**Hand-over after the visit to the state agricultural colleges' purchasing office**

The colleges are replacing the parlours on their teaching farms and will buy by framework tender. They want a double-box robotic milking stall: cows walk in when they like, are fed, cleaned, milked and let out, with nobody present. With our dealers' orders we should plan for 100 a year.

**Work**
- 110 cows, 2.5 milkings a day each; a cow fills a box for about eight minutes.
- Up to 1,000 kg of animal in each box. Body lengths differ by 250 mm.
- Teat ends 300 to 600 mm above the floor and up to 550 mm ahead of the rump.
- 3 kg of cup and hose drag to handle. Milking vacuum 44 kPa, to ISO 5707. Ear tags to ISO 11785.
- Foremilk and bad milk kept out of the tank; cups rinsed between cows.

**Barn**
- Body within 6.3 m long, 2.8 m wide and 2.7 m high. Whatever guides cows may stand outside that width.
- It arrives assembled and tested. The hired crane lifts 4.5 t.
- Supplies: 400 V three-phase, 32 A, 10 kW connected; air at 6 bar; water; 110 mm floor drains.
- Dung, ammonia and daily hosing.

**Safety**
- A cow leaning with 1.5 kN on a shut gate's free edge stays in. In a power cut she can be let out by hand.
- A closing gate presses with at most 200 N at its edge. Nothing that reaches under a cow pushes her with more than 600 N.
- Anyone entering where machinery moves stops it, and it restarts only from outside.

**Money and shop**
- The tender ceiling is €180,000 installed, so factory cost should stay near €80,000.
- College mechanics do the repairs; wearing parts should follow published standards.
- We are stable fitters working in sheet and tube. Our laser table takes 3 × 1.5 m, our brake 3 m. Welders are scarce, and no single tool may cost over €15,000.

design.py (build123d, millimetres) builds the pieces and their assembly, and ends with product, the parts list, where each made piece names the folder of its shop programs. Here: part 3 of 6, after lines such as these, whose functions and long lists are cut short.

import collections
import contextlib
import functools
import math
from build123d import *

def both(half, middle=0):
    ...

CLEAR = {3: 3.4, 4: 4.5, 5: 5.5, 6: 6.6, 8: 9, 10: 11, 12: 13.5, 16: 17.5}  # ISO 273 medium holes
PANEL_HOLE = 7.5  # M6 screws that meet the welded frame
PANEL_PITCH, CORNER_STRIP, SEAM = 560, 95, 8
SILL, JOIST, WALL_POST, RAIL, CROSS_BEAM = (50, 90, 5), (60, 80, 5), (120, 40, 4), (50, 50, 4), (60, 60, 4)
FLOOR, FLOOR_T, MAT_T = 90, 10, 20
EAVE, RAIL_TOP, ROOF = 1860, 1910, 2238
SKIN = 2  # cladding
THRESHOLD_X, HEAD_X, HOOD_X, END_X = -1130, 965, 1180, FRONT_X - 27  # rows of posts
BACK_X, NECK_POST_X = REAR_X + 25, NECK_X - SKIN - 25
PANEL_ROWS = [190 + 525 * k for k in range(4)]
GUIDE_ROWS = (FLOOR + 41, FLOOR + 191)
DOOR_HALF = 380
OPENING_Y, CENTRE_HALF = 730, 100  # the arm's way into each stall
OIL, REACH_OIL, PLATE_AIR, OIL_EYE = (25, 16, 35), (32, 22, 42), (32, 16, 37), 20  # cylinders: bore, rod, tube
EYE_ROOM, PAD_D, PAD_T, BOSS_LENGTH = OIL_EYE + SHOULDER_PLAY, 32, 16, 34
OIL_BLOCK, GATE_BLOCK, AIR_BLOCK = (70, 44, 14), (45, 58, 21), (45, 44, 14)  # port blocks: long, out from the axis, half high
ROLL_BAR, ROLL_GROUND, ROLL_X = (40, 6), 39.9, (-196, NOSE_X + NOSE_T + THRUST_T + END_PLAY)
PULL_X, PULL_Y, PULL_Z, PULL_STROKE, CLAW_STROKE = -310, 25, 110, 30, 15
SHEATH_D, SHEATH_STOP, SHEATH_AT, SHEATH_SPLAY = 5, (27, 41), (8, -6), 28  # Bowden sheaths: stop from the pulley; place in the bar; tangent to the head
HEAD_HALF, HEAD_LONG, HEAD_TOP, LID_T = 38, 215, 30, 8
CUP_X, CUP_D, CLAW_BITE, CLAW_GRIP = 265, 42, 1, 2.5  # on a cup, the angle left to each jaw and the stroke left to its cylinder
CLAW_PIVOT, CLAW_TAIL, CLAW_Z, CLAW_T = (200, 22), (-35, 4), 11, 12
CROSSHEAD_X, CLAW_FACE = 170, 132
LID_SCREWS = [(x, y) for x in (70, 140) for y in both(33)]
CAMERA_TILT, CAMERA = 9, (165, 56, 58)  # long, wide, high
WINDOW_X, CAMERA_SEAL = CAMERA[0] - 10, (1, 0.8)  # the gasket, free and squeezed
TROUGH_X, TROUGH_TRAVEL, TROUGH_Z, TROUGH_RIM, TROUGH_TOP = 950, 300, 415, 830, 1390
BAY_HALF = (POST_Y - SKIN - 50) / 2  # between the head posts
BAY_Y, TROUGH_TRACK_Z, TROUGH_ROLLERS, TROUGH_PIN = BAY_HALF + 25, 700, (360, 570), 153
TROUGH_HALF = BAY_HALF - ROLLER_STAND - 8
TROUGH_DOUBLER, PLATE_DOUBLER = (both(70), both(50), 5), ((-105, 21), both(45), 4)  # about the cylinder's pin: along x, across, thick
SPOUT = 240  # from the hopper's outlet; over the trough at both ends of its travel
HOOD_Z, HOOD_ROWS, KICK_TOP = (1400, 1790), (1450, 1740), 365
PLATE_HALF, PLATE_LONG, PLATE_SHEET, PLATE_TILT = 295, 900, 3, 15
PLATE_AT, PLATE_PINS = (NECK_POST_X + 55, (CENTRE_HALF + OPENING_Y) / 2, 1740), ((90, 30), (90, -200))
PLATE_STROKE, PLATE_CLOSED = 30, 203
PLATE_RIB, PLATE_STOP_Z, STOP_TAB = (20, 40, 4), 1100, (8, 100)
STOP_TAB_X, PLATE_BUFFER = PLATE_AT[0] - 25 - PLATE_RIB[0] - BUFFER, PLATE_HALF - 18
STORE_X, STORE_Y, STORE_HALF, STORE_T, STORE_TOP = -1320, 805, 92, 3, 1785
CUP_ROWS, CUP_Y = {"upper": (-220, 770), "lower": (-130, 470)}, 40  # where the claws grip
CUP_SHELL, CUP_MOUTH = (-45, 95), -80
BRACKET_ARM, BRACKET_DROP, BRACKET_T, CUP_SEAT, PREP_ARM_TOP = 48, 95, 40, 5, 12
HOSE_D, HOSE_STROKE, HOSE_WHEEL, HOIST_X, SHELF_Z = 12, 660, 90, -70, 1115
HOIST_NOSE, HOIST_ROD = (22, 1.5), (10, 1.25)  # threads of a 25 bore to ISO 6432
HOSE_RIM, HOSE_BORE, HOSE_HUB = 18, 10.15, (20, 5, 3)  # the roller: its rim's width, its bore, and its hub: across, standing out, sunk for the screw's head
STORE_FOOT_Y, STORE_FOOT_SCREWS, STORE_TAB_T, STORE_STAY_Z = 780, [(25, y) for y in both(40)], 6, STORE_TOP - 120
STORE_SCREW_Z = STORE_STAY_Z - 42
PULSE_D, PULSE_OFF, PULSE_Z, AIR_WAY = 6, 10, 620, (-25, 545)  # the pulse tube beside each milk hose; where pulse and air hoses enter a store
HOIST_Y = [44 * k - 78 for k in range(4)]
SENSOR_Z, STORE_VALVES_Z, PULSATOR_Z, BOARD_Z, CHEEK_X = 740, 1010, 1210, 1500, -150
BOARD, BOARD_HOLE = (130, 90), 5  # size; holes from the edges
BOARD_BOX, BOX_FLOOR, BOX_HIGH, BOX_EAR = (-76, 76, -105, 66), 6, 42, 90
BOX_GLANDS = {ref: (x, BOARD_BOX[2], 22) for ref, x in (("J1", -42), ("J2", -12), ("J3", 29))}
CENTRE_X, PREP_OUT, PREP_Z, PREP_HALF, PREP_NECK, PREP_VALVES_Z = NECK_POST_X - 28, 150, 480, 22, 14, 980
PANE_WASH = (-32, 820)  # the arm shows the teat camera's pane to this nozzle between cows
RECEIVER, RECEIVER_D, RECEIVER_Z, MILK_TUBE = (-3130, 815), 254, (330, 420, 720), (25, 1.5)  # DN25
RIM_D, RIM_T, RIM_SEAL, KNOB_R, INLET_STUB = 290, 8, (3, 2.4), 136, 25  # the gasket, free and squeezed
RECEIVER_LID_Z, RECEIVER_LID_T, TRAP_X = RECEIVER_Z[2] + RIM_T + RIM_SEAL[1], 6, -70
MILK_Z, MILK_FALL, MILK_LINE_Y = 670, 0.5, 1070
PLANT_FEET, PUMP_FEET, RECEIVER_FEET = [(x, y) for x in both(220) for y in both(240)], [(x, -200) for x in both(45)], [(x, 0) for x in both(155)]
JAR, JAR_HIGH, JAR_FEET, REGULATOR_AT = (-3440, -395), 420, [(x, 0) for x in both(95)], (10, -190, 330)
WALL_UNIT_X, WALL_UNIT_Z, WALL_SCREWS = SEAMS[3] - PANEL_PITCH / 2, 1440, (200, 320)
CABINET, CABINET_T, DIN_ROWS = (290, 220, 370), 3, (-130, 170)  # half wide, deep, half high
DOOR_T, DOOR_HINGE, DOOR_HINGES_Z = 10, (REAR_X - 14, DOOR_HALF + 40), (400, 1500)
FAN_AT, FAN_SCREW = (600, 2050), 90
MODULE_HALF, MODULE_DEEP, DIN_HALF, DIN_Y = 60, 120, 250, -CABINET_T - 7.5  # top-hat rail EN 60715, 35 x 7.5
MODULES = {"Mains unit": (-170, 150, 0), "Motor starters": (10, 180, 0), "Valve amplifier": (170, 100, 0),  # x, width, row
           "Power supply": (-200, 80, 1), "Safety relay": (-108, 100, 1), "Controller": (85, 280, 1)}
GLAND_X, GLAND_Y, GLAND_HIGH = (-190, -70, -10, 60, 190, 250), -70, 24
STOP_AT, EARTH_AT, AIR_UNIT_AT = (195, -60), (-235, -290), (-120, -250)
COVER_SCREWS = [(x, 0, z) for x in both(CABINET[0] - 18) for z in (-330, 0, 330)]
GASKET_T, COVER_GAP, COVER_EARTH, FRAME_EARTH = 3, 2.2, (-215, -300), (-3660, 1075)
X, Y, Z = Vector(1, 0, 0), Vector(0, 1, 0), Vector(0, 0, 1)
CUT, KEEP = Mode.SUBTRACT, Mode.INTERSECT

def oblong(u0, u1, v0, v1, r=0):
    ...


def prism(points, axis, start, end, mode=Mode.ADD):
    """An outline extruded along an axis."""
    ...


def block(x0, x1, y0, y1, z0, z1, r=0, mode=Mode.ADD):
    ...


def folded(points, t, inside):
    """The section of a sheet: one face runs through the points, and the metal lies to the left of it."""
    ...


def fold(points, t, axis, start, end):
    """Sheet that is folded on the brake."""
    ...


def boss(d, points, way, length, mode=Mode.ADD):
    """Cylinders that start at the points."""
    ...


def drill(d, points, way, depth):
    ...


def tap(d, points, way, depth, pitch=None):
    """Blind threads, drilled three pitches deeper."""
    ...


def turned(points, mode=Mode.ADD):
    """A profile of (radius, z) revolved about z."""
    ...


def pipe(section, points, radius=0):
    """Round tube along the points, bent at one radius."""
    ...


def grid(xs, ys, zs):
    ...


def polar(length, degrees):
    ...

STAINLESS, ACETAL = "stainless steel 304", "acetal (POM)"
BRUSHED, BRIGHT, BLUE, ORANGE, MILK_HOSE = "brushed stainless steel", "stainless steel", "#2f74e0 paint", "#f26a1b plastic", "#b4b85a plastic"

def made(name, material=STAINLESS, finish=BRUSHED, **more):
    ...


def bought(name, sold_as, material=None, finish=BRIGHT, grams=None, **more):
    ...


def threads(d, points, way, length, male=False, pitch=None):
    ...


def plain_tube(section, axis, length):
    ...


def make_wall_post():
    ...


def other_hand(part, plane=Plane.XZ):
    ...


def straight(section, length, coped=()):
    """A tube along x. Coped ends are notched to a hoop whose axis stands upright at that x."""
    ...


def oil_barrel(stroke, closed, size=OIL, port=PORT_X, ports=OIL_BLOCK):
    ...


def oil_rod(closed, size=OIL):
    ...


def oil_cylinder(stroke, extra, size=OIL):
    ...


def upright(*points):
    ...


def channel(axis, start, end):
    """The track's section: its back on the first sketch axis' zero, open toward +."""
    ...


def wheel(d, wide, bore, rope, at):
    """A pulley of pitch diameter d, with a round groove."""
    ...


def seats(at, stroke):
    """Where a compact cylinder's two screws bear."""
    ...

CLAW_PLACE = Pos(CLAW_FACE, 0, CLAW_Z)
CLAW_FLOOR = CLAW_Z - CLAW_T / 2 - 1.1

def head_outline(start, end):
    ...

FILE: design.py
@made("Head body", "aluminium 6061-T6", "aluminium")
def make_head_body():
    with BuildPart() as p:
        head_outline(-HEAD_HALF, HEAD_TOP)
        prism([(-27, -27, 26), (72, -27, 9), (72, 27, 9), (-27, 27, 26)], "z", -24, HEAD_TOP, CUT)  # room for the hoses
        block(-50, 0, *both(14), -14, HEAD_TOP, mode=CUT)
        block(40, 180, *both(27), CLAW_Z - 18, HEAD_TOP, 9, CUT)  # the cylinder's seat
        block(149, 188, *both(34), CLAW_Z - 18, HEAD_TOP, 9, CUT)  # room for the links
        block(170, 197, *both(11), CLAW_Z - 18, HEAD_TOP, 9, CUT)
        block(178, 230, *both(45), CLAW_FLOOR, HEAD_TOP, mode=CUT)
        drill(8, [(0, 0, -HEAD_HALF)], Z, 14)
        tap(6, grid([CLAW_PIVOT[0]], both(CLAW_PIVOT[1]), [CLAW_FLOOR]), -Z, 12)
        tap(4, [(x, y, HEAD_TOP) for x, y in LID_SCREWS] + [(v.X, v.Y, CLAW_Z - 18) for v in seats(CLAW_PLACE, CLAW_STROKE)], -Z, 12)
        drill(5, [(20, -HEAD_HALF, SHEATH_AT[1])], Y, 2 * HEAD_HALF)  # the ropes' eyes
    return p.part


WEDGE_X, WEDGE_LOW, WEDGE_SCREW_X, CABLE_HOLE_X = 40, 13, 152, 66
CAMERA_PLACE = Pos(WEDGE_X, 0, HEAD_HALF + WEDGE_LOW) * Rot(0, -CAMERA_TILT, 0)
HOUSING_SCREWS, MODULE_SCREWS = grid((9, 142), both(CAMERA[1] / 2 - 6), [0]), [(92, 0, 0), (120, 0, 0)]


@made("Head lid")
def make_head_lid():
    with BuildPart() as p:
        head_outline(0, LID_T)
        drill(8, [(0, 0, 0)], Z, LID_T)
        drill(CLEAR[4], [(x, y, 0) for x, y in LID_SCREWS] + grid([WEDGE_SCREW_X], both(15), [0]), Z, LID_T)
        drill(16, [(CABLE_HOLE_X, 0, 0)], Z, LID_T)
    return p.part


@made("Claw finger", finish=BRIGHT)
def make_claw_finger():
    with BuildPart() as p:
        prism([(-42, -2, 4), (0, -9, 8), (30, -9, 8), (48, -12), (82, -12), (85, 2, 6), (66, 10, 10), (0, 9, 8), (-42, 10, 4)], "z", *both(CLAW_T / 2))
        drill(CUP_D, [Vector(CUP_X - CLAW_PIVOT[0], -CLAW_PIVOT[1], -10).rotate(Axis.Z, -CLAW_BITE)], Z, 20)
        drill(10, [(0, 0, -10)], Z, 20)
        drill(4, [(*CLAW_TAIL, -10)], Z, 20)
    return p.part


TAIL_PIN = Vector(CLAW_PIVOT) + Vector(CLAW_TAIL)
LINK = TAIL_PIN - Vector(CROSSHEAD_X, 0)


@made("Toggle link", "phosphor bronze", "bronze")
def make_toggle_link():
    with BuildPart() as p:
        block(-6, LINK.length + 6, *both(6), *both(2), 6)
        drill(5.05, grid((0, LINK.length), [0], [-2]), Z, 4)
    return p.part


@made("Crosshead")
def make_crosshead():
    back = CLAW_FACE + 6 - CROSSHEAD_X
    with BuildPart() as p:
        block(back, 6, *both(CLAW_T / 2), *both(CLAW_T / 2))
        drill(4, [(0, 0, -10)], Z, 20)
        tap(6, [(back, 0, 0)], X, 12)
    return p.part


@bought("Rod stud", "ROD M6x20", STAINLESS)
def make_rod_stud():
    with BuildPart() as p:
        boss(6, [(0, 0, 0)], -Z, 20)
    return p.part


@made("Camera wedge", ACETAL, "light grey plastic")
def make_camera_wedge():
    up, slope = (CAMERA_PLACE * Pos(Z)).position - CAMERA_PLACE.position, math.tan(math.radians(CAMERA_TILT))
    with BuildPart() as p:
        prism([(0, 0), (CAMERA[0], 0), (CAMERA[0], WEDGE_LOW + slope * CAMERA[0]), (0, WEDGE_LOW)], "y", *both(CAMERA[1] / 2))
        on_top = [(Pos(-WEDGE_X, 0, -HEAD_HALF) * CAMERA_PLACE * Pos(v)).position for v in HOUSING_SCREWS + MODULE_SCREWS]
        tap(4, on_top, -up, 9)
        tap(4, grid([WEDGE_SCREW_X - WEDGE_X], both(15), [0]), Z, 12)
        drill(16, [(CABLE_HOLE_X - WEDGE_X, 0, 0)], Z, 30)
    return p.part


def camera_room(high):
    block(15, WINDOW_X - 4, *both(CAMERA[1] / 2 - 10.5), 0, high, 7, CUT)


@made("Camera gasket", "rubber EPDM", "black rubber")
def make_camera_gasket():
    with BuildPart() as p:
        block(0, WINDOW_X, *both(CAMERA[1] / 2), 0, CAMERA_SEAL[0], 6)
        camera_room(CAMERA_SEAL[0])
        drill(CLEAR[4], HOUSING_SCREWS, Z, CAMERA_SEAL[0])
    return p.part


@made("Camera housing", "aluminium 6061-T6", "black anodised aluminium")
def make_camera_housing():
    long, wide, high = CAMERA
    with BuildPart() as p:
        block(0, long, *both(wide / 2), 0, high, 6)
        block(long - 20, long + 14, *both(wide / 2), high - 5, high, 6)  # visor
        camera_room(high - 5)
        block(WINDOW_X, long + 30, *both(wide), 0, high - 5, mode=CUT)  # the window's seat, to which the pane is bonded all round
        for d, z in ((21, 19), (12, 37.5)):  # lens and laser
            drill(d, [(WINDOW_X, 0, z)], -X, 5)
        drill(CLEAR[4], HOUSING_SCREWS, Z, high)
    return p.part


@bought("Camera window", "toughened glass pane 52 x 50 x 3", "glass", "clear", 19)
def make_camera_window():
    with BuildPart() as p:
        block(0, 3, *both(26), 1.5, CAMERA[2] - 6.5)
    return p.part


@bought("Teat camera", "2D board camera with 8 mm lens, fed by its USB lead, 5 V 1.5 W", "aluminium", "black plastic", 90)
def make_teat_camera():
    with BuildPart() as p:
        block(86, 126, *both(15), 0, 30, 2)
        boss(22, [(123, 0, 15)], Vector(1, 0, 0.15).normalized(), 24)
        drill(CLEAR[4], MODULE_SCREWS, Z, 30)
    return p.part


@bought("Line laser", "line laser module, class 2, 5 V 0.3 W, plugs onto the camera", "aluminium", "aluminium", 40)
def make_line_laser():
    with BuildPart() as p:
        block(86, 126, *both(9), 0, 13, 2)
        boss(11, [(126, 0, 7)], X, 22)
        drill(CLEAR[4], MODULE_SCREWS, Z, 13)
    return p.part


# ---------------------------------------------------------------- troughs and feed
@made("Trough bowl")
def make_trough_bowl():
    with BuildPart() as p:
        fold([(3, TROUGH_Z), (400, TROUGH_Z), (520, 600), (520, TROUGH_TOP - 140), (603, TROUGH_TOP)], 3, "y", *both(TROUGH_HALF - 3))
    return p.part


def doubler(size):
    """Lies round a pin pad, and spreads the pin's moment over the sheet to which its rim is welded."""
    along, wide, thick = size
    with BuildPart() as p:
        block(*along, *wide, 0, thick, 15)
        drill(PAD_D + 0.3, [(0, 0, 0)], Z, thick)
    return p.part


@made("Trough doubler")
def make_trough_doubler():
    return doubler(TROUGH_DOUBLER)


@made("Trough front")
def make_trough_front():
    with BuildPart() as p:
        fold([(30, TROUGH_RIM), (0, TROUGH_RIM), (0, TROUGH_Z)], 3, "y", *both(TROUGH_HALF - 3))
        drill(6, grid([0], both(130), [TROUGH_Z + 75]), X, 3)
    return p.part


@made("Trough cheek")
def make_trough_cheek():
    with BuildPart() as p:
        prism([(-3, TROUGH_Z - 3, 5), (410, TROUGH_Z - 3, 5), (526, 595, 5), (526, TROUGH_TOP - 142, 5), (613, TROUGH_TOP + 3, 2), (200, TROUGH_TOP + 3, 40), (200, TROUGH_RIM + 90, 60), (-3, TROUGH_RIM + 3, 10)], "y", *both(1.5))
        drill(40, [(TROUGH_ROLLERS[0], -2, TROUGH_TRACK_Z)], Y, 4)
    return p.part


@made("Trough roller bar")
def make_trough_roller_bar():
    with BuildPart() as p:
        prism(oblong(TROUGH_ROLLERS[0] - 120, TROUGH_ROLLERS[1] + 25, *both(30), 8), "y", *both(4))
        drill(16.1, grid(TROUGH_ROLLERS, [-4], [0]), Y, 8)
    return p.part


@made("Trough track")
def make_trough_track():
    with BuildPart() as p:
        channel("x", 10, END_X + 22 - TROUGH_X)
    return p.part


@made("Bay tie")
def make_bay_tie():
    return plain_tube(RAIL, "x", 2 * BAY_HALF)


@bought("Trough cylinder barrel", oil_cylinder(TROUGH_TRAVEL, "position sensor, cushioned ends"), "steel", "black paint", 1700)
def make_trough_cylinder_barrel():
    return oil_barrel(TROUGH_TRAVEL, END_X - TROUGH_X - TROUGH_PIN)


@bought("Trough cylinder rod", oil_cylinder(TROUGH_TRAVEL, "position sensor, cushioned ends"), "steel, hard chromed", "chrome", 750)
def make_trough_cylinder_rod():
    return oil_rod(END_X - TROUGH_X - TROUGH_PIN)


@bought("Transponder reader", "animal transponder reader with antenna, ISO 11785, 24 V 5 W", "ABS", "black plastic", 700)
def make_transponder_reader():
    with BuildPart() as p:
        prism(oblong(*both(155), *both(58), 12), "x", -16, 0)
        drill(CLEAR[6], grid([0], both(130), [0]), -X, 16)
    return p.part


@made("Kick wall")
def make_kick_wall():
    with BuildPart() as p:
        fold([(45, BAY_HALF), (0, BAY_HALF), (0, -BAY_HALF), (45, -BAY_HALF)], 3, "z", FLOOR + 1, KICK_TOP)
        drill(PANEL_HOLE, grid([25], [-BAY_HALF], GUIDE_ROWS), Y, 2 * BAY_HALF)
    return p.part


@made("Feed hood", finish=BLUE)
def make_feed_hood():
    with BuildPart() as p:
        fold([(45, BAY_HALF), (0, BAY_HALF), (0, -BAY_HALF), (45, -BAY_HALF)], SKIN, "z", *HOOD_Z)
        drill(PANEL_HOLE, grid([25], [-BAY_HALF], HOOD_ROWS), Y, 2 * BAY_HALF)
    return p.part


@bought("Feed dispenser", "auger feed dispenser with 24 V 40 W gear motor", "PP", "light grey plastic", 3200)
def make_feed_dispenser():
    with BuildPart() as p:
        block(*both(45), *both(68), -5, 0, 8)
        boss(70, [(0, 0, 0)], -Z, 110)
        boss(80, [(50, 0, -110)], -X, SPOUT + 90)
        boss(70, [(-SPOUT, 0, -110)], -Z, 330)
        block(50, 125, *both(45), -190, -65, 8)
        drill(50, [(0, 0, 0)], -Z, 110)
        drill(60, [(35, 0, -110)], -X, SPOUT + 68)
        drill(56, [(-SPOUT, 0, -110)], -Z, 330)
        drill(CLEAR[6], grid([0], both(55), [0]), -Z, 6)
    return p.part


# ---------------------------------------------------------------- rear plates, about their hinge
@made("Rear plate")
def make_rear_plate():
    with BuildPart() as p:
        fold([(115, PLATE_HALF), (-25, PLATE_HALF), (-25, -PLATE_HALF), (18, -PLATE_HALF)], PLATE_SHEET, "z", -PLATE_LONG, 24)
        prism([(-7, -PLATE_LONG), (-7, -40), (18, -15), (18, -PLATE_LONG)], "y", -PLATE_HALF, 0, CUT)
        drill(CLEAR[12], [(0, -PLATE_HALF, 0)], Y, 2 * PLATE_HALF)
    return p.part


@made("Far rear plate")
def make_far_rear_plate():
    return other_hand(make_rear_plate())


@made("Rear plate doubler")
def make_rear_plate_doubler():
    return doubler(PLATE_DOUBLER)


@made("Rear plate rib")
def make_rear_plate_rib():
    return plain_tube(PLATE_RIB, "x", 2 * (PLATE_HALF - 5))


def stop_tab(reach):
    """Carries a buffer this far from a post's side."""
    with BuildPart() as p:
        prism([(0, -STOP_TAB[1] / 2), (reach + 16, -25, 10), (reach + 16, 25, 10), (0, STOP_TAB[1] / 2)], "x", -STOP_TAB[0], 0)
        drill(8, [(0, reach, 0)], -X, STOP_TAB[0])
    return p.part


@made("Inner stop tab")
def make_inner_stop_tab():
    return stop_tab(PLATE_AT[1] - PLATE_BUFFER - 25)


@made("Outer stop tab")
def make_outer_stop_tab():
    return stop_tab(OPENING_Y - PLATE_AT[1] - PLATE_BUFFER)


@made("Dung gutter")
def make_dung_gutter():
    with BuildPart() as p:
        fold([(0, 60), (0, 0), (70, 0), (110, 70)], SKIN, "y", *both(PLATE_HALF - 12))
    return p.part


def plate_lug(*front):
    top = EAVE - CROSS_BEAM[1] - PLATE_AT[2]
    prism([(-24, top), (-24, -24, 20), (20, -24, 20), *front, (20, top)], "y", *both(7.5))
    drill(18, [(0, -8, 0)], Y, 16)


@made("Outer plate lug")
def make_outer_plate_lug():
    with BuildPart() as p:
        plate_lug()
    return p.part


@made("Rear plate lug")
def make_rear_plate_lug():
    with BuildPart() as p:
        plate_lug((45, 13, 10), (112, 13, 12), (112, 52, 15), (20, 52))
        drill(12, [(PLATE_PINS[0][0], -8, PLATE_PINS[0][1])], Y, 16)
    return p.part


PLATE_CYLINDER = f"stainless air cylinder 32 x {PLATE_STROKE}, plastic-bushed eye ends for 16 mm pins, with position sensor, 480 N at 6 bar"


@bought("Plate cylinder barrel", PLATE_CYLINDER, STAINLESS, grams=600)
def make_plate_cylinder_barrel():
    return oil_barrel(PLATE_STROKE, PLATE_CLOSED, PLATE_AIR, ports=AIR_BLOCK)


@bought("Plate cylinder rod", PLATE_CYLINDER, STAINLESS, grams=330)
def make_plate_cylinder_rod():
    return oil_rod(PLATE_CLOSED, PLATE_AIR)


# ---------------------------------------------------------------- cup stores
SWIVEL_HOLES = [(-18, 0), (18, 0)]
BOARD_POSTS = [(u, v) for u in both(BOARD[0] / 2 - BOARD_HOLE) for v in both(BOARD[1] / 2 - BOARD_HOLE)]
HOLDER_T, HOLDER_EYE = 25, (28, 45)  # the hose's eye and the cup's seat
HOLDER_Z, STORE_COVER_ROWS, MILK_X = CUP_SHELL[1] - 5, (930, 1340, 1760), -26


@made("Store cheek")
def make_store_cheek():
    at = lambda points: [(x, -2, z) for x, z in points]
    with BuildPart() as p:
        prism([(0, FLOOR), (0, STORE_TOP), (-255, STORE_TOP, 5), (-255, 850, 10), (-200, 805, 20), (-200, 620, 10), (-165, 555, 10), (-112, 510, 20), (-112, FLOOR)], "y", *both(STORE_T / 2))
        for x, z in CUP_ROWS.values():
            drill(12, at([(x + BRACKET_ARM, z - BRACKET_DROP)]), Y, 4)
            drill(5, at((x + BRACKET_ARM + u, z - BRACKET_DROP) for u, _ in SWIVEL_HOLES), Y, 4)
            drill(CLEAR[5], at((u, z + HOLDER_Z + 12) for u in both(18, x)), Y, 4)
        drill(6, at((x, z) for x in both(65, CHEEK_X) for z in (STORE_VALVES_Z, PULSATOR_Z)), Y, 4)
        drill(5, at([(-243, z) for z in STORE_COVER_ROWS] + [(CHEEK_X + 20 + u, BOARD_Z) for u in both(BOX_EAR)]), Y, 4)
        drill(28, at([(MILK_X, MILK_Z)]), Y, 4)
        drill(20, at([(MILK_X, MILK_Z + 32)]), Y, 4)  # the sensors' plug
        drill(36, at([(MILK_X, PULSE_Z)]), Y, 4)
        drill(25, at([AIR_WAY]), Y, 4)
    return p.part


@made("Store back")
def make_store_back():
    with BuildPart() as p:
        prism(oblong(*both(STORE_HALF), FLOOR, STORE_TOP), "x", -STORE_T, 0)
        drill(6, grid([0], both(42), [SENSOR_Z]), -X, STORE_T)
    return p.part


@made("Store stay")
def make_store_stay():
    return plain_tube((40, 40, 4), "x", NECK_POST_X - 25 - STORE_TAB_T - STORE_X)


@made("Stay tab")
def make_stay_tab():
    with BuildPart() as p:
        prism(oblong(*both(22), -15, STORE_STAY_Z - STORE_SCREW_Z + 22, 4), "x", -STORE_TAB_T, 0)
        drill(PANEL_HOLE, [(0, 0, 0)], -X, STORE_TAB_T)
    return p.part


@made("Store foot")
def make_store_foot():
    with BuildPart() as p:
        prism([(0, -60), (45, -60, 10), (45, 60, 10), (0, 60)], "z", 0, STORE_TAB_T)
        drill(CLEAR[8] + 1, [(x, y, 0) for x, y in STORE_FOOT_SCREWS], Z, STORE_TAB_T)
    return p.part


HOSE_RAIL, HOSE_RAIL_R, HOSE_RAIL_PATH = (16, 2), 32, upright((-196, 800), (-196, 620), (-166, 552), (-108, 503), (-108, 120))


@made("Hose rail", finish=BRIGHT)
def make_hose_rail():
    """Keeps the milk hoses off the edge of the cheek."""
    with BuildPart() as p:
        pipe(HOSE_RAIL, HOSE_RAIL_PATH, HOSE_RAIL_R)
    return p.part


@made("Store cover")
def make_store_cover():
    half = STORE_HALF + STORE_T + 1.5
    with BuildPart() as p:
        fold([(27, half), (0, half), (0, -half), (27, -half)], 1.5, "z", 905, STORE_TOP)
        drill(CLEAR[6], grid([18], [-half], STORE_COVER_ROWS), Y, 2 * half)
    return p.part


@made("Hoist shelf")
def make_hoist_shelf():
    with BuildPart() as p:
        block(*both(25), *both(STORE_HALF), 0, 8)
        drill(HOIST_NOSE[0], grid([0], HOIST_Y, [0]), Z, 8)
    return p.part


HOIST = f"round air cylinder 25 x {HOSE_STROKE}, non-rotating rod M10 x 1.25, nose M22 x 1.5 to ISO 6432, with position sensor, 295 N at 6 bar"


@bought("Hose cylinder barrel", HOIST, STAINLESS, grams=730, threads=threads(HOIST_NOSE[0], [(0, 0, 0)], Z, 22, male=True, pitch=HOIST_NOSE[1]))
def make_hose_cylinder_barrel():
    nose = HOIST_NOSE[0] / 2
    with BuildPart() as p:
        turned([(0, -HOSE_STROKE - 52), (13.5, -HOSE_STROKE - 52), (13.5, 0), (nose, 0), (nose, 22), (5.05, 22), (5.05, -25), (12.5, -25), (12.5, -HOSE_STROKE - 40), (0, -HOSE_STROKE - 40)])
    return p.part


@bought("Hose cylinder rod", HOIST, STAINLESS, "chrome", 480, threads=threads(HOIST_ROD[0], [(0, 0, 28)], Z, 22, male=True, pitch=HOIST_ROD[1]))
def make_hose_cylinder_rod():
    with BuildPart() as p:
        turned([(0, -HOSE_STROKE - 40), (12.45, -HOSE_STROKE - 40), (12.45, -HOSE_STROKE - 25), (5, -HOSE_STROKE - 25), (5, 50), (0, 50)])
    return p.part


@bought("Rod nut", "thin hexagon nut M10 x 1.25, stainless", STAINLESS, grams=7, threads=threads(HOIST_ROD[0], [(0, 0, 0)], Z, 5, pitch=HOIST_ROD[1]))
def make_rod_nut():
    """Locks the carrier once its roller stands square."""
    with BuildPart() as p:
        with BuildSketch():
            RegularPolygon(8, 6, major_radius=False)
            Circle(HOIST_ROD[0] / 2, mode=CUT)
        extrude(amount=5)
    return p.part


@made("Roller carrier")
def make_roller_carrier():
    with BuildPart() as p:
        block(*both(8), *both(8), 0, 40)
        tap(HOIST_ROD[0], [(0, 0, 0)], Z, 15, HOIST_ROD[1])
        drill(8, [(0, -8, 29)], Y, 16)
    return p.part


@made("Hose roller", ACETAL, "white plastic")
def make_hose_roller():
    """The hub sets the rim midway between two cylinders, whose noses it passes at the end of the stroke."""
    d, out, sunk_by = HOSE_HUB
    with BuildPart() as p:
        add(wheel(HOSE_WHEEL, HOSE_RIM, HOSE_BORE, HOSE_D, HOSE_RIM / 2))
        turned(oblong(HOSE_BORE / 2, d / 2, HOSE_RIM, HOSE_RIM + out))
        drill(d, [(0, 0, 0)], Z, sunk_by)
    return p.part

@made("Cup holder", ACETAL, "white plastic")
def make_cup_holder():
    with BuildPart() as p:
        block(*both(27.5), *both(STORE_HALF), 0, HOLDER_T)
        drill(HOLDER_EYE[0], grid([0], both(CUP_Y), [0]), Z, HOLDER_T)
        chamfer(p.edges().filter_by(GeomType.CIRCLE).group_by(Axis.Z)[0], (HOLDER_EYE[1] - HOLDER_EYE[0]) / 2)  # centres the cup
        for side in (-1, 1):
            tap(5, grid(both(18), [side * STORE_HALF], [12]), -Y * side, 15)
    return p.part


@made("Cup bracket", "PP", "white plastic")
def make_cup_bracket():
    """Wash water comes in by the swivel's hollow shaft, and reaches both jets by two galleries."""
    half, front = STORE_HALF - 4, -BRACKET_ARM - 34
    with BuildPart() as p:
        block(front, 12, *both(half), *both(BRACKET_T / 2), 3)
        drill(56, grid([-BRACKET_ARM], both(CUP_Y), [BRACKET_T / 2]), -Z, CUP_SEAT)
        tap(6, grid([-BRACKET_ARM], both(CUP_Y), [BRACKET_T / 2 - CUP_SEAT]), -Z, 12)
        drill(10, [(0, -half, 0)], Y, 36)
        tap(8, [(0, half, 0)], -Y, 18)
        drill(6, [(0, 14 - half, -BRACKET_T / 2)], Z, BRACKET_T / 2)
        for (mouth, out), depth in zip(gallery_mouths(-1), (-front, half, half)):
            drill(6.8, [mouth], -out, depth)
            drill(8, [mouth], -out, 19)
    return p.part


def gallery_mouths(side):
    """Each is plugged by a set screw with thread sealant."""
    return [((-BRACKET_ARM - 34, side * (STORE_HALF - 30), 0), -X)] + [((-BRACKET_ARM, end * (STORE_HALF - 4), 0), Y * end) for end in (-1, 1)]


@made("Far cup bracket", "PP", "white plastic")
def make_far_cup_bracket():
    return other_hand(make_cup_bracket())


@bought("Wash jet", "cup wash jet, M6, with check valve", STAINLESS, grams=5, threads=threads(6, [(0, 0, 0)], -Z, 12, male=True))
def make_wash_jet():
    with BuildPart() as p:
        turned([(1.5, -12), (3, -12), (3, 0), (6.5, 0), (6.5, 3), (2.5, 3), (2.5, 6), (1.5, 6)])
    return p.part


def set_screw(d, length):
    with BuildPart() as p:
        turned([(0, -length), (d / 3, -length), (d / 2, d / 6 - length), (d / 2, 0), (d / 4, 0), (d / 4, -d / 2), (0, -d / 2)])
    return p.part


@bought("Set screw M8x16", "ISO4026 M8x16", STAINLESS)
def make_gallery_plug():
    return set_screw(8, 16)


@bought("Set screw M6x16", "ISO4026 M6x16", STAINLESS)
def make_set_screw():
    return set_screw(6, 16)


SMALL_SWIVEL = "pneumatic rotary actuator 20, 90 degrees, hollow shaft 10 with flat, O-ring and rotary water inlet, with position sensor, 2.5 N m at 6 bar"


@bought("Bracket swivel housing", SMALL_SWIVEL, "aluminium", "aluminium", 260)
def make_bracket_swivel_housing():
    with BuildPart() as p:
        block(*both(25), *both(25), -46, 0, 5)
        drill(10.05, [(0, 0, 0)], -Z, 40)
        drill(4, [(0, 0, 0)], -Z, 46)
        drill(26, [(0, 0, -14)], -Z, 20)
        drill(CLEAR[5], [(u, v, 0) for u, v in SWIVEL_HOLES], -Z, 46)
    return p.part


@bought("Bracket swivel shaft", SMALL_SWIVEL, STAINLESS, grams=50)
def make_bracket_swivel_shaft():
    with BuildPart() as p:
        boss(9.98, [(0, 0, -39.9)], Z, 69)
        block(*both(12.5), *both(2), -33.9, -14.1)  # the vane
        block(*both(6), -6, -4, 17, 25, mode=CUT)
        drill(4, [(0, 0, -40)], Z, 70)
    return p.part


@made("Cup shell", "stainless steel 316", BRIGHT)
def make_cup_shell():
    low, high = CUP_SHELL
    with BuildPart() as p:
        turned([(16, low), (CUP_D / 2, low), (CUP_D / 2, 15), (18, 25), (18, high - 1), (17, high), (16, high)])
    return p.part


@bought("Cup liner", "teat cup liner, mouth 22, with barbed nipples for a 12 x 8 milk hose and a 6 x 4 pulse tube", "rubber NBR", "black rubber", 95)
def make_cup_liner():
    low, high = CUP_SHELL
    with BuildPart() as p:
        turned([(11, CUP_MOUTH), (25, CUP_MOUTH, 7), (25, low), (16, low), (16, low + 12), (13, low + 15), (13, high - 18), (16, high - 15), (16, high), (4.5, high), (4.5, high + 14), (5, high + 14), (4.2, high + 20),
                (3.5, high + 20), (3.5, high - 10), (10.5, high - 22), (10.5, low - 6), (19, low - 8), (19, CUP_MOUTH + 5), (11, CUP_MOUTH + 3)])
        boss(4.5, [(-PULSE_OFF, 0, high)], Z, 20)
        drill(3, [(-PULSE_OFF, 0, high + 20)], -Z, 25)
        drill(2.5, [(-PULSE_OFF, 0, high - 3)], Vector(-1, 0, -3).normalized(), 18)
    return p.part


@bought("Quarter sensor block", "four milk shut-off valves with flow and conductivity sensors on one manifold, with O-ring sockets DN25 and four pulse lead-throughs, 24 V 8 W", "PPSU", "#3a78c8 plastic", 1900)
def make_quarter_sensor_block():
    with BuildPart() as p:
        block(-46, 0, *both(STORE_HALF - 2), PULSE_Z - SENSOR_Z - 15, -25, 3)
        block(-6, 0, *both(STORE_HALF - 2), -30, 15)
        for d, off, high in ((9, 0, 20), (4.5, PULSE_OFF, 15)):  # nipples for the twin hoses
            boss(d, grid([MILK_X + STORE_T + off], [y + 14 for y in HOIST_Y], [-25]), Z, high)
        drill(MILK_TUBE[0] + 0.1, [(MILK_X + STORE_T, -STORE_HALF, MILK_Z - SENSOR_Z)], Y, 2 * STORE_HALF)
        drill(7, grid([MILK_X + STORE_T], [y + 14 for y in HOIST_Y], [-70]), Z, 70)
        drill(CLEAR[6], grid([0], both(42), [0]), -X, 6)
    return p.part


@bought("Blanking plug", "ribbed silicone blanking plug for a 25 bore, food grade", "silicone", "white rubber", 12)
def make_blanking_plug():
    with BuildPart() as p:
        turned([(0, -10), (12, -10), (12.9, -8), (12.9, 0), (13.6, 0), (13.6, 9), (0, 9)])
    return p.part


def grommet(hole, bore, length):
    with BuildPart() as p:
        turned([(bore / 2, -length, 1), (hole / 2 - 0.5, -length), (hole / 2 + 0.3, 2 - length), (hole / 2 + 0.3, 0), (hole / 2 + 4, 0), (hole / 2 + 4, 3, 1), (bore / 2, 3, 2)])
    return p.part


@bought("Small grommet", "ribbed push-in rubber grommet for a 25 hole", "EPDM rubber", "black rubber", 4)
def make_small_grommet():
    return grommet(25, 19, 6)


@bought("Bar grommet", "ribbed push-in edge bush for a 28 bore", "TPE", "black rubber", 2)
def make_bar_grommet():
    r = ROLL_BAR[0] / 2 - ROLL_BAR[1]
    with BuildPart() as p:
        turned([(r - 1.2, -4), (r - 0.3, -4), (r + 0.3, -3), (r + 0.3, 0), (r + 4, 0), (r + 4, 3, 1), (r - 1.2, 3, 2.5)])
    return p.part


@bought("Floor grommet", "ribbed push-in rubber grommet for a 40 hole", "EPDM rubber", "black rubber", 14)
def make_floor_grommet():
    return grommet(40, 26, 14)


@bought("Pulsator", "four-channel electric pulsator, 24 V 12 W, 60 pulses a minute", "PA6", "#3a78c8 plastic", 900)
def make_pulsator():
    with BuildPart() as p:
        block(-8, 0, *both(73), *both(30))
        block(-62, 0, *both(54), *both(38), 8)
        drill(CLEAR[6], grid([0], both(65), [0]), -X, 8)
    return p.part


@made("Stall board", "FR4", "green plastic")
def make_stall_board():
    with BuildPart() as p:
        block(*both(BOARD[0] / 2), *both(BOARD[1] / 2), 0, 1.6)
        drill(3.2, [(u, v, 0) for u, v in BOARD_POSTS], Z, 1.6)
    return p.part


@bought("Board standoff", "hexagon standoff M3 x 10, male and female", STAINLESS, grams=2, threads=threads(3, [(0, 0, 0)], -Z, 5, male=True) + threads(3, [(0, 0, 10)], -Z, 7))
def make_board_standoff():
    with BuildPart() as p:
        with BuildSketch():
            RegularPolygon(2.75, 6, major_radius=False)
        extrude(amount=10)
        boss(3, [(0, 0, 0)], -Z, 5)
        drill(3, [(0, 0, 10)], -Z, 7)
    return p.part


ENCLOSURE = "wall enclosure 152 x 171 x 46, IP66, with gasketed lid, vent membrane and three holes M16 x 1.5"
BOX_LID_SCREWS = grid((BOARD_BOX[0] + 8, BOARD_BOX[1] - 8), (BOARD_BOX[2] + 8, BOARD_BOX[3] - 8), [BOX_HIGH])
BOX_POSTS = [(u, v, BOX_FLOOR) for u, v in BOARD_POSTS]


@bought("Board box", ENCLOSURE, "PP", "light grey plastic", 260, threads=threads(3, BOX_POSTS, -Z, 5) + threads(4, BOX_LID_SCREWS, -Z, 14) + threads(16, BOX_GLANDS.values(), Y, 4, pitch=1.5))
def make_board_box():
    with BuildPart() as p:
        block(*BOARD_BOX, 0, BOX_HIGH, 6)
        block(*(v - math.copysign(4, v) for v in BOARD_BOX), BOX_FLOOR, BOX_HIGH, 2, CUT)
        boss(13, BOX_LID_SCREWS, -Z, BOX_HIGH)
        block(*both(BOX_EAR + 9), *both(12), 0, 5, 4)
        drill(4, BOX_LID_SCREWS, -Z, 14)
        drill(3, BOX_POSTS, -Z, 5.5)
        drill(16, BOX_GLANDS.values(), Y, 4)
        drill(CLEAR[5], grid(both(BOX_EAR), [0], [0]), Z, 5)
    return p.part


@bought("Board box lid", "gasketed lid of the " + ENCLOSURE.partition(",")[0], "PP", "light grey plastic", 95)
def make_board_box_lid():
    with BuildPart() as p:
        block(*BOARD_BOX, BOX_HIGH, BOX_HIGH + 4, 6)
        drill(CLEAR[4], BOX_LID_SCREWS, Z, 4)
    return p.part


@bought("Small cable gland", "cable gland M16 x 1.5, IP68, for cables of 5 to 8 mm", "PA6", "light grey plastic", 8, threads=threads(16, [(0, 0, 0)], -Z, 8, male=True, pitch=1.5))
def make_small_cable_gland():
    with BuildPart() as p:
        with BuildSketch():
            RegularPolygon(10, 6, major_radius=False)
        extrude(amount=5)
        turned([(0, -8), (8, -8), (8, 5), (9.5, 5), (9.5, 18, 3), (0, 18)])
        drill(6.4, [(0, 0, -8)], Z, 26)
    return p.part


@made("Centre panel")
def make_centre_panel():
    with BuildPart() as p:
        fold([(48, CENTRE_HALF), (0, CENTRE_HALF), (0, -CENTRE_HALF), (48, -CENTRE_HALF)], 3, "z", FLOOR + 1, EAVE - 62)
        drill(PANEL_HOLE, grid([0], [0], PANEL_ROWS), X, 3)
        drill(6, grid([0], both(35), [PREP_VALVES_Z]) + [(0, *PANE_WASH)], X, 3)
        block(STOP_TAB_X - STOP_TAB[0] - 1 - CENTRE_X, 50, *both(CENTRE_HALF), *both(STOP_TAB[1] / 2 - 5, PLATE_STOP_Z), mode=CUT)
    return p.part


@made("Preparation lug")
def make_preparation_lug():
    with BuildPart() as p:
        fold([(-25, -36), (STORE_T / 2, -36), (STORE_T / 2, 30)], STORE_T, "x", -30, PREP_OUT)
        drill(12, [(0, -2, 0)], Y, 4)
        drill(5, [(u, -2, v) for u, v in SWIVEL_HOLES], Y, 4)
    return p.part


@bought("Preparation valves", "valve block for a teat preparation cup: water, camera wash, pulsation and foremilk valves and a drain pump output, 24 V 10 W, M12 bus plug", "PPSU", "#3a78c8 plastic", 800)
def make_preparation_valves():
    with BuildPart() as p:
        block(-8, 0, *both(43), *both(15))
        block(-60, 0, *both(26), *both(60), 4)
        drill(CLEAR[6], grid([0], both(35), [0]), -X, 8)
    return p.part


@made("Preparation cup arm", ACETAL, "white plastic")
def make_preparation_cup_arm():
    with BuildPart() as p:
        block(*both(12), *both(PREP_HALF), -BRACKET_T / 2, PREP_ARM_TOP, 1)
        block(-BRACKET_ARM, 0, *both(PREP_NECK), -BRACKET_T / 2, PREP_ARM_TOP)
        boss(2 * PREP_HALF, [(-BRACKET_ARM, 0, -BRACKET_T / 2)], Z, BRACKET_T / 2 + PREP_ARM_TOP)
        fillet([e for e in p.edges().filter_by(Axis.Z) if math.isclose(abs(e.center().Y), PREP_NECK)], 6)
        block(-2 * BRACKET_ARM, -BRACKET_ARM - 5, *both(PREP_HALF), *both(BRACKET_T), mode=CUT)
        drill(36.2, [(-BRACKET_ARM, 0, -20)], Z, 40)  # its horns spring round the cup
        drill(10, [(0, -PREP_HALF, 0)], Y, 26)
        drill(6, [(0, 14 - PREP_HALF, -BRACKET_T / 2)], Z, BRACKET_T / 2)
    return p.part


@made("Hose guide", "PP", "white plastic")
def make_hose_guide():
    with BuildPart() as p:
        prism([(0, 0, 3), (200, 0, 3), (200, 20, 8), (35, 210, 8), (0, 210, 3)], "x", *both(5))
        drill(CLEAR[6], grid([-5], [20], [z - FLOOR - 1 for z in GUIDE_ROWS]), X, 10)
    return p.part


# ---------------------------------------------------------------- milk line and receivers
MILK_RUN = (RECEIVER[0] - STORE_X - MILK_X) / math.cos(math.radians(MILK_FALL))
MILK_PATH = [(0, 10 - STORE_Y - STORE_HALF, 0), (0, -975, 0), (-150, -MILK_LINE_Y, 0), (MILK_RUN, -MILK_LINE_Y, 0), (MILK_RUN, -RECEIVER[1] - RECEIVER_D / 2 - INLET_STUB - 2, 0)]
INLET_Z = MILK_Z + MILK_RUN * math.sin(math.radians(MILK_FALL))


@made("Milk line", "stainless steel 316", BRIGHT)
def make_milk_line():
    with BuildPart() as p:
        pipe(MILK_TUBE, MILK_PATH, 50)
    return p.part


@made("Receiver shell", "stainless steel 316", BRIGHT)
def make_receiver_shell():
    with BuildPart() as p:
        pipe((RECEIVER_D, 2), grid([0], [0], RECEIVER_Z[1:]))
        drill(MILK_TUBE[0] - 2 * MILK_TUBE[1], [(0, 0, INLET_Z)], -Y, RECEIVER_D)
    return p.part


CONE = [(MILK_TUBE[0] / 2, 2), (30, 2), (RECEIVER_D / 2 - 2, 65), (RECEIVER_D / 2 - 2, RECEIVER_Z[1] - RECEIVER_Z[0])]  # inside


@made("Receiver cone", "stainless steel 316", BRIGHT)
def make_receiver_cone():
    with BuildPart() as p:
        turned(folded(CONE[::-1], 2, 12))
    return p.part


KNOBS = [polar(KNOB_R, 45 + 90 * k) for k in range(4)]


def rim(thick, hole):
    with BuildPart() as p:
        turned(oblong(RECEIVER_D / 2 - 2, RIM_D / 2, 0, thick))
        drill(hole, KNOBS, Z, thick)
    return p.part


@made("Receiver rim", "stainless steel 316", BRIGHT)
def make_receiver_rim():
    return rim(RIM_T, 6)


@made("Receiver gasket", "silicone", "white rubber")
def make_receiver_gasket():
    return rim(RIM_SEAL[0], CLEAR[6])


@made("Receiver lid", "stainless steel 316", BRIGHT)
def make_receiver_lid():
    with BuildPart() as p:
        boss(RIM_D, [(0, 0, 0)], Z, RECEIVER_LID_T)
        drill(22, grid((TRAP_X, 0), [0], [0]), Z, RECEIVER_LID_T)  # trap and level probe
        drill(12.2, [(-TRAP_X, 0, 0)], Z, RECEIVER_LID_T)  # spray ball
        drill(PANEL_HOLE, KNOBS, Z, RECEIVER_LID_T)
    return p.part


@bought("Star knob", "star knob 32 with stainless stud M6 x 16, DIN 6336", "PA6", "black plastic", 20, threads=threads(6, [(0, 0, 0)], -Z, 16, male=True))
def make_star_knob():
    with BuildPart() as p:
        turned([(0, -16), (3, -16), (3, 0), (7, 0), (7, 10), (16, 10, 2), (16, 20, 3), (0, 20)])
        drill(8, [polar(17, 60 * k) for k in range(6)], Z, 20)
    return p.part


@made("Inlet stub", "stainless steel 316", BRIGHT)
def make_inlet_stub():
    return straight(MILK_TUBE, INLET_STUB)


@bought("Pipe coupling", "hygienic clamp coupling for two plain tube ends DN25, with silicone seal", "stainless steel 316", grams=120)
def make_pipe_coupling():
    r = MILK_TUBE[0] / 2
    with BuildPart() as p:
        turned([(r, -15), (16, -15), (16, -6), (20, -4), (20, 4), (16, 6), (16, 15), (r, 15), (r, 1), (r - MILK_TUBE[1], 1), (r - MILK_TUBE[1], -1), (r, -1)])
    return p.part


@bought("Level probe", "hygienic rod level probe 385 long, 24 V, 4 to 20 mA, clamped on its weld-on ferrule DN25", "stainless steel 316", grams=480)
def make_level_probe():
    """Reads from the foot of the cone up: the pump starts at 6 l, well under the inlet, and runs until the vessel is empty."""
    with BuildPart() as p:
        turned([(0, -385), (3, -385, 2), (3, 0), (14, 0), (14, 15), (25, 17), (25, 27), (15, 29), (15, 70, 2), (0, 70)])
    return p.part


@bought("Spray ball", "fixed spray ball 28 on a weld-in tube 12, with check valve and nipple for 8 mm hose", "stainless steel 316", grams=60)
def make_spray_ball():
    with BuildPart() as p:
        Sphere(14)
        boss(12, [(0, 0, 0)], Z, 60)
        Sphere(12.5, mode=CUT)
        drill(6, [(0, 0, 0)], Z, 60)
        for k in range(6):
            drill(1.5, [(0, 0, 0)], polar(1, 30 + 60 * k) + Z * (k % 2), 15)
    return p.part


@made("Receiver spigot", "stainless steel 316", BRIGHT)
def make_receiver_spigot():
    return straight(MILK_TUBE, 70)


TRAP_HIGH, TRAP_BRANCH = 100, (0, 32, 72)


@bought("Sanitary trap", "sanitary trap with standpipe, float valve and drain flap, and a pulsator branch on its dry side, clamped on its weld-on ferrule DN25", "stainless steel 316", grams=460)
def make_sanitary_trap():
    branch = Vector(TRAP_BRANCH)
    with BuildPart() as p:  # without its float
        turned([(11, 0), (16, 0), (16, 10), (35, 18), (35, 60, 8), (12, 60), (12, TRAP_HIGH), (8, TRAP_HIGH), (8, 57), (32, 57, 5), (32, 20), (13, 13), (13, 40), (11, 40)])
        boss(9, [branch], -Y, 23)
        drill(6, [branch], -Y, 30)
        block(*both(9), *both(0.5), TRAP_HIGH - 8, TRAP_HIGH)  # guides the float's stem
    return p.part


@made("Receiver leg")
def make_receiver_leg():
    with BuildPart() as p:
        fold([(0, RECEIVER_Z[1] + 70 - FLOOR), (0, 0), (48, 0)], 5, "y", *both(25))
        drill(CLEAR[8], [(RECEIVER_FEET[1][0] - RECEIVER_D / 2, 0, 0)], Z, 5)
    return p.part


def footed(half_x, half_y, feet, y=0):
    block(*both(half_x), *both(half_y, y), 0, 6, 10)
    drill(CLEAR[8] + 1, [(u, v, 0) for u, v in feet], Z, 6)


@bought("Milk pump", "hygienic centrifugal milk pump with O-ring socket DN25, check valve, filter and three-way block-and-bleed diverter to tank, bucket or drain, 400 V 0.55 kW", STAINLESS, BRIGHT, 17000)
def make_milk_pump():
    with BuildPart() as p:
        footed(58, 30, PUMP_FEET, -200)
        block(*both(30), -225, -120, 0, 90)
        boss(150, [(0, -40, 100)], Y, 80)
        boss(70, [(0, -260, 100)], Y, 230)
        boss(130, [(0, -420, 100)], Y, 190)
        block(*both(35), -360, -290, 150, 195, 4)  # terminal box
        block(*both(19), *both(19), 150, 190, 8)
        drill(MILK_TUBE[0] + 0.1, [(0, 0, 190)], -Z, 30)
    return p.part


@bought("Oil pack", "hydraulic power pack, 60 l, 400 V 2.2 kW, 60 bar, with accumulator and its dump valve, nine ISO 4401 size 03 valves, reducing plates that close the gates at 12 bar and open them at 35, "
        "a proportional pressure limiter for the arm and 35 bar reliefs on the troughs' piston sides", "steel", "grey paint", 150000)
def make_oil_pack():
    with BuildPart() as p:
        footed(240, 270, PLANT_FEET)
        block(*both(195), *both(260), 0, 330, 15)
        boss(190, [(-80, -130, 330)], Z, 330)  # motor
        boss(110, [(-110, 150, 330)], Z, 260)  # accumulator
        block(70, 190, *both(250), 330, 430)  # manifold
        for k in range(9):
            block(-20, 70, *both(22, 54 * k - 216), 355, 405, 4)
        boss(22, grid([52], [54 * k for k in range(5)], [405]), Z, 45)  # the gates' reducing plates and the arm's limiter
    return p.part


@bought("Vacuum pump", "claw vacuum pump with silencer and self-draining interceptor, 400 V 2.2 kW, 44 kPa", "cast iron", "grey paint", 135000, threads=threads(32, [REGULATOR_AT], -Z, 18, pitch=1.5))
def make_vacuum_pump():
    with BuildPart() as p:
        footed(240, 270, PLANT_FEET)
        block(-190, 60, -260, 0, 0, 330, 25)
        boss(200, [(-65, -10, 170)], Y, 290)  # motor
        boss(150, [(135, -60, 0)], Z, 520)  # interceptor
        drill(32, [REGULATOR_AT], -Z, 18)  # port on the suction side
    return p.part


@bought("Vacuum regulator", "servo vacuum regulator to ISO 5707, 44 kPa, 1500 l/min, with relief valve 50 kPa, gauge and 24 V sensor, M32 x 1.5", "PA6", "#3a78c8 plastic", 950,
        threads=threads(32, [(0, 0, 0)], -Z, 15, male=True, pitch=1.5))
def make_vacuum_regulator():
    with BuildPart() as p:
        turned([(12, -15), (16, -15), (16, 0), (24, 0), (24, 70), (55, 85, 5), (55, 150, 15), (20, 170, 5), (0, 170), (0, 70), (12, 70)])
        boss(20, [(15, 0, 45)], X, 35)  # sensor
        boss(12, [(0, 15, 42)], Y, 20)
        boss(63, [(0, 35, 42)], Y, 24)  # gauge
    return p.part


@bought("Waste jar", "foremilk jar 6 l with sanitary trap, level switch and a drain pump 24 V 20 W that works against the vacuum", STAINLESS, grams=4200)
def make_waste_jar():
    with BuildPart() as p:
        footed(110, 50, JAR_FEET)
        turned([(0, 0), (45, 0), (45, 60), (75, 80), (75, JAR_HIGH - 20), (82, JAR_HIGH - 20), (82, JAR_HIGH, 4), (0, JAR_HIGH)])
    return p.part


@bought("Separation bucket", "bucket for calves' milk, 20 l, with a hose nipple in its lid", "PP", "white plastic", 1100)
def make_separation_bucket():
    with BuildPart() as p:
        turned([(0, 0), (115, 0, 10), (135, 370), (140, 370), (140, 385), (7, 385), (7, 405), (5.5, 405), (5.5, 382), (132, 382), (112, 3, 8), (0, 3)])
        block(*both(6), *both(0.5), 399, 405)  # keeps the nipple round under its clip
    return p.part


@made("Wall rail")
def make_wall_rail():
    with BuildPart() as p:
        block(*both(PANEL_PITCH / 2 + 25), *both(10), *both(20))
        drill(8, grid(both(WALL_SCREWS[0]), [-10], [0]), Y, 20)
    return p.part


WALL_HOLES = grid(both(WALL_SCREWS[0]), [0], both(WALL_SCREWS[1]))


@bought("Water heater", "wash unit: 80 l water heater 400 V 2 kW with thermostat and thermal fuse, safety valve, and outlet valves and two dosing pumps on a 24 V bus node with M12 plug", STAINLESS, "white paint", 48000)
def make_water_heater():
    with BuildPart() as p:
        prism(oblong(*both(225), *both(345), 10), "y", -4, 0)
        block(*both(90), -60, 0, *both(250))
        boss(450, [(0, -245, -380)], Z, 760)
        fillet(p.edges().filter_by(GeomType.CIRCLE).group_by(SortBy.LENGTH)[-1], 50)
        drill(CLEAR[8] + 1, WALL_HOLES, -Y, 4)
    return p.part


# ---------------------------------------------------------------- door and fan
DOOR_SCREWS, ACTUATOR_T = both(18), 12


@made("Door pane", "PC", "clear")
def make_door_pane():
    with BuildPart() as p:
        prism(oblong(-DOOR_HALF - 25, DOOR_HALF + 15, FLOOR + 10, EAVE - 54, 10), "x", -DOOR_T, 0)
        drill(7, [(0, DOOR_HALF - 25, z + dz) for z in DOOR_HINGES_Z for dz in DOOR_SCREWS] + grid([0], [60 - DOOR_HALF], both(60, 1050)), -X, DOOR_T)
    return p.part


DOOR_HINGE_NAME = "stainless lift-off hinge with stop at 90 degrees, weld-on pin leaf, tapped door leaf"


@bought("Door hinge pin", DOOR_HINGE_NAME, STAINLESS, grams=150)
def make_door_hinge_pin():
    with BuildPart() as p:
        block(-9, 16, *both(9), -70, -30)
        boss(10, [(0, 0, -30)], Z, 50)
        prism([(-5, -70), (-26, -70), (-26, -12), (-11, -12), (-11, -31), (-5, -31)], "y", 0, 8)  # the stop
    return p.part


@bought("Door hinge leaf", DOOR_HINGE_NAME, STAINLESS, grams=260, threads=threads(6, grid([6], [-65], DOOR_SCREWS), -X, 6))
def make_door_hinge_leaf():
    with BuildPart() as p:
        boss(18, [(0, 0, -30)], Z, 60)
        block(0, 6, -80, 0, *both(30))
        drill(10.1, [(0, 0, -30)], Z, 55)
        drill(6, grid([0], [-65], DOOR_SCREWS), X, 6)
    return p.part


@bought("Door handle", "bow handle 120, with threaded inserts M6", "PA6", "black plastic", 90, threads=threads(6, grid([0], [0], both(60)), -X, 14))
def make_door_handle():
    with BuildPart() as p:
        prism([(0, -70), (0, -50), (-30, -50, 8), (-30, 50, 8), (0, 50), (0, 70), (-45, 70, 18), (-45, -70, 18)], "y", *both(10))
        drill(6, grid([0], [0], both(60)), -X, 14)
    return p.part


@bought("Door switch", "two-channel safety door switch with 50 N holding magnet, M12", "PA6", "#e0b020 plastic", 160)
def make_door_switch():
    with BuildPart() as p:
        block(ACTUATOR_T, ACTUATOR_T + 30, 0, 25, *both(45), 2)
        drill(CLEAR[5], grid([20], [0], both(35)), Y, 25)
    return p.part


@bought("Door actuator", "coded actuator with keeper plate, for the safety door switch", "PA6", "#e0b020 plastic", 130)
def make_door_actuator():
    with BuildPart() as p:
        prism([(-58, -45, 4), (-14, -72, 4), (14, -72, 4), (14, 72, 4), (-14, 72, 4), (-58, 45, 4)], "x", 0, ACTUATOR_T)
        drill(CLEAR[6], grid([0], [0], both(60)), X, ACTUATOR_T)
    return p.part


@made("Door jamb", finish=BRUSHED)
def make_door_jamb():
    with BuildPart() as p:
        add(make_wall_post())
        drill(5, grid([-WALL_POST[0] / 2], [0], both(35, 1050)), X, WALL_POST[2])
    return p.part


@bought("Room fan", "filter fan 200, 24 V 20 W, with guard", "ABS", "light grey plastic", 1500, threads=threads(5, grid([0], both(FAN_SCREW), both(FAN_SCREW)), X, 12))
def make_room_fan():
    with BuildPart() as p:
        prism(oblong(*both(102), *both(102), 8), "x", 0, 70)
        for k in range(-7, 8):
            block(0, 70, *both(78), *both(3.5, 11 * k), mode=CUT)
        drill(5, grid([0], both(FAN_SCREW), both(FAN_SCREW)), X, 12)
    return p.part


# ---------------------------------------------------------------- control cabinet
@made("Cabinet body")
def make_cabinet_body():
    half, deep, high = CABINET
    with BuildPart() as p:
        fold([(half - 28, -deep), (half, -deep), (half, 0), (-half, 0), (-half, -deep), (28 - half, -deep)], CABINET_T, "z", *both(high))
        drill(CLEAR[8] + 1, WALL_HOLES, -Y, CABINET_T)
        drill(5, grid(both(DIN_HALF - 12), [0], DIN_ROWS), -Y, CABINET_T)
        drill(6, [(EARTH_AT[0], 0, EARTH_AT[1])], -Y, CABINET_T)
        drill(5, [Vector(v) - Y * deep for v in COVER_SCREWS], Y, CABINET_T)
        drill(5, grid([half], both(52, AIR_UNIT_AT[0]), [AIR_UNIT_AT[1]]), -X, CABINET_T)
    return p.part


@made("Cabinet end")
def make_cabinet_end():
    with BuildPart() as p:
        block(*both(CABINET[0]), -CABINET[1], 0, *both(CABINET_T / 2), 7.5)
        drill(32.5, grid(GLAND_X, [GLAND_Y], [-2]), Z, 4)
    return p.part


@made("Cabinet cover")
def make_cabinet_cover():
    with BuildPart() as p:
        prism(oblong(*both(CABINET[0]), *both(CABINET[2] + CABINET_T), 6), "y", -SKIN, 0)
        drill(CLEAR[6], COVER_SCREWS, -Y, SKIN)
        drill(CLEAR[8], [(COVER_EARTH[0], 0, COVER_EARTH[1])], -Y, SKIN)
        drill(22.5, [(STOP_AT[0], 0, STOP_AT[1])], -Y, SKIN)
        drill(54, [(MODULES["Mains unit"][0], 0, DIN_ROWS[0])], -Y, SKIN)
    return p.part


@made("Cabinet gasket", "foam", "black rubber")
def make_cabinet_gasket():
    with BuildPart() as p:  # closed-cell EPDM, self-adhesive
        prism(oblong(*both(CABINET[0]), *both(CABINET[2] + CABINET_T), 6), "y", 0, GASKET_T)
        prism(oblong(*both(CABINET[0] - 28), *both(CABINET[2] - 10), 6), "y", 0, GASKET_T, CUT)
        drill(6, COVER_SCREWS, Y, GASKET_T)
    return p.part


@bought("DIN rail", "top-hat rail EN 60715, 35 x 7.5 x 500", "steel", "zinc steel", 160)
def make_din_rail():
    side = [(0, 13.5), (-6.5, 13.5), (-6.5, 17.5), (-7.5, 17.5), (-7.5, 12.5), (-1, 12.5)]
    with BuildPart() as p:
        prism(side + [(y, -z) for y, z in side[::-1]], "x", *both(DIN_HALF))
        drill(CLEAR[5], grid(both(DIN_HALF - 12), [0], [0]), -Y, 1)
    return p.part


def din_module(name, slices):
    """A case that clips on the rail, whose face is y = 0."""
    wide = MODULES[name][1]
    side = [(0, 17.5), (1, 17.5), (1, 16.9), (4, 17.6), (4, MODULE_HALF), (15 - MODULE_DEEP, MODULE_HALF), (-MODULE_DEEP, 25)]
    prism(side + [(y, -z) for y, z in side[::-1]], "x", *both(wide / 2))
    for k in range(1, slices):
        block(*both(0.5, wide * (k / slices - 0.5)), -MODULE_DEEP, 2 - MODULE_DEEP, *both(MODULE_HALF), mode=CUT)


@bought("Mains unit", "main switch 400 V 32 A with sealed door handle, 30 mA RCD, breakers 25 A and 6 A, and earth terminals", "PA6 V0", "light grey plastic", 2100)
def make_mains_unit():
    with BuildPart() as p:
        din_module("Mains unit", 7)
        boss(10, [(0, -100, 0)], -Y, 110)
        boss(50, [(0, -205, 0)], -Y, 18)
        boss(66, [(0, -CABINET[1] - COVER_GAP - DIN_Y, 0)], Y, 6)
        block(*both(7), -245, -220, *both(24), 3)
    return p.part


@bought("Motor starters", "five bus-controlled starters on one infeed, 400 V 4 kW, with 690 V terminals, overload trips and two groups of two-channel safe stop", "PA6 V0", "dark grey plastic", 2600)
def make_motor_starters():
    with BuildPart() as p:
        din_module("Motor starters", 6)
    return p.part


@bought("Valve amplifier", "amplifier for nine hydraulic valves and a pressure limiter, 24 V 120 W, RS-485", "PA6 V0", "dark grey plastic", 800)
def make_valve_amplifier():
    with BuildPart() as p:
        din_module("Valve amplifier", 3)
    return p.part


@bought("Power supply", "DIN rail power supply 230 V to 24 V 20 A, with four fused outputs", "aluminium", "aluminium", 1400)
def make_power_supply():
    with BuildPart() as p:
        din_module("Power supply", 1)
    return p.part


@bought("Safety relay", "modular safety relay, five inputs of two channels, monitored reset, five safe outputs, 24 V, contacts 6 A", "PA6 V0", "#e0b020 plastic", 700)
def make_safety_relay():
    with BuildPart() as p:
        din_module("Safety relay", 4)
    return p.part


@bought("Controller", "PLC 24 V 15 W with Ethernet, RS-485, encoder inputs, fused 2 A outputs and a separately fed output group for motors", "PA6 V0", "dark grey plastic", 1900)
def make_controller():
    with BuildPart() as p:
        din_module("Controller", 8)
    return p.part


@bought("Touch panel", "15 inch panel PC with touch screen, IP65, 24 V 30 W", "aluminium", "black plastic", 4500, threads=threads(5, grid(both(182), [0], both(100)), -Y, 9))
def make_touch_panel():
    with BuildPart() as p:
        prism(oblong(*both(195), *both(135), 8), "y", -12, 0)
        block(*both(165), 0, 30, *both(110))
        block(*both(165), -12, -11, *both(105), mode=CUT)
        drill(5, grid(both(182), [0], both(100)), -Y, 9)
    return p.part


STOP_BUTTON = "washdown emergency stop, IP69K, for a 22.5 hole, two NC contacts"


@bought("Emergency stop head", STOP_BUTTON, "PA6", "#c0281e plastic", 40, threads=threads(22, [(0, 0, 0)], -Z, 16, male=True, pitch=1.5))
def make_emergency_stop_head():
    with BuildPart() as p:
        turned([(0, -16), (11, -16), (11, 0), (15, 0), (15, 12), (9, 12), (9, 20), (20, 20), (20, 34, 8), (0, 36)])
    return p.part


@bought("Emergency stop contacts", STOP_BUTTON, "PA6", "black plastic", 45, threads=threads(22, [(0, 0, 0)], -Z, 15, pitch=1.5))
def make_emergency_stop_contacts():
    with BuildPart() as p:
        block(*both(15), *both(22), -42, 0, 2)
        drill(22, [(0, 0, 0)], -Z, 15)
    return p.part


RESET_BUTTON = "washdown reset button, IP69K, for a 22.5 hole, one NO contact"


@bought("Reset button head", RESET_BUTTON, "PA6", "#3a78c8 plastic", 20, threads=threads(22, [(0, 0, 0)], -Z, 16, male=True, pitch=1.5))
def make_reset_button_head():
    with BuildPart() as p:
        turned([(0, -16), (11, -16), (11, 0), (15, 0), (15, 12, 1), (12, 12), (12, 10), (0, 10)])
    return p.part


@bought("Reset button contacts", RESET_BUTTON, "PA6", "black plastic", 35, threads=threads(22, [(0, 0, 0)], -Z, 15, pitch=1.5))
def make_reset_button_contacts():
    with BuildPart() as p:
        block(*both(15), *both(15), -42, 0, 2)
        drill(22, [(0, 0, 0)], -Z, 15)
    return p.part
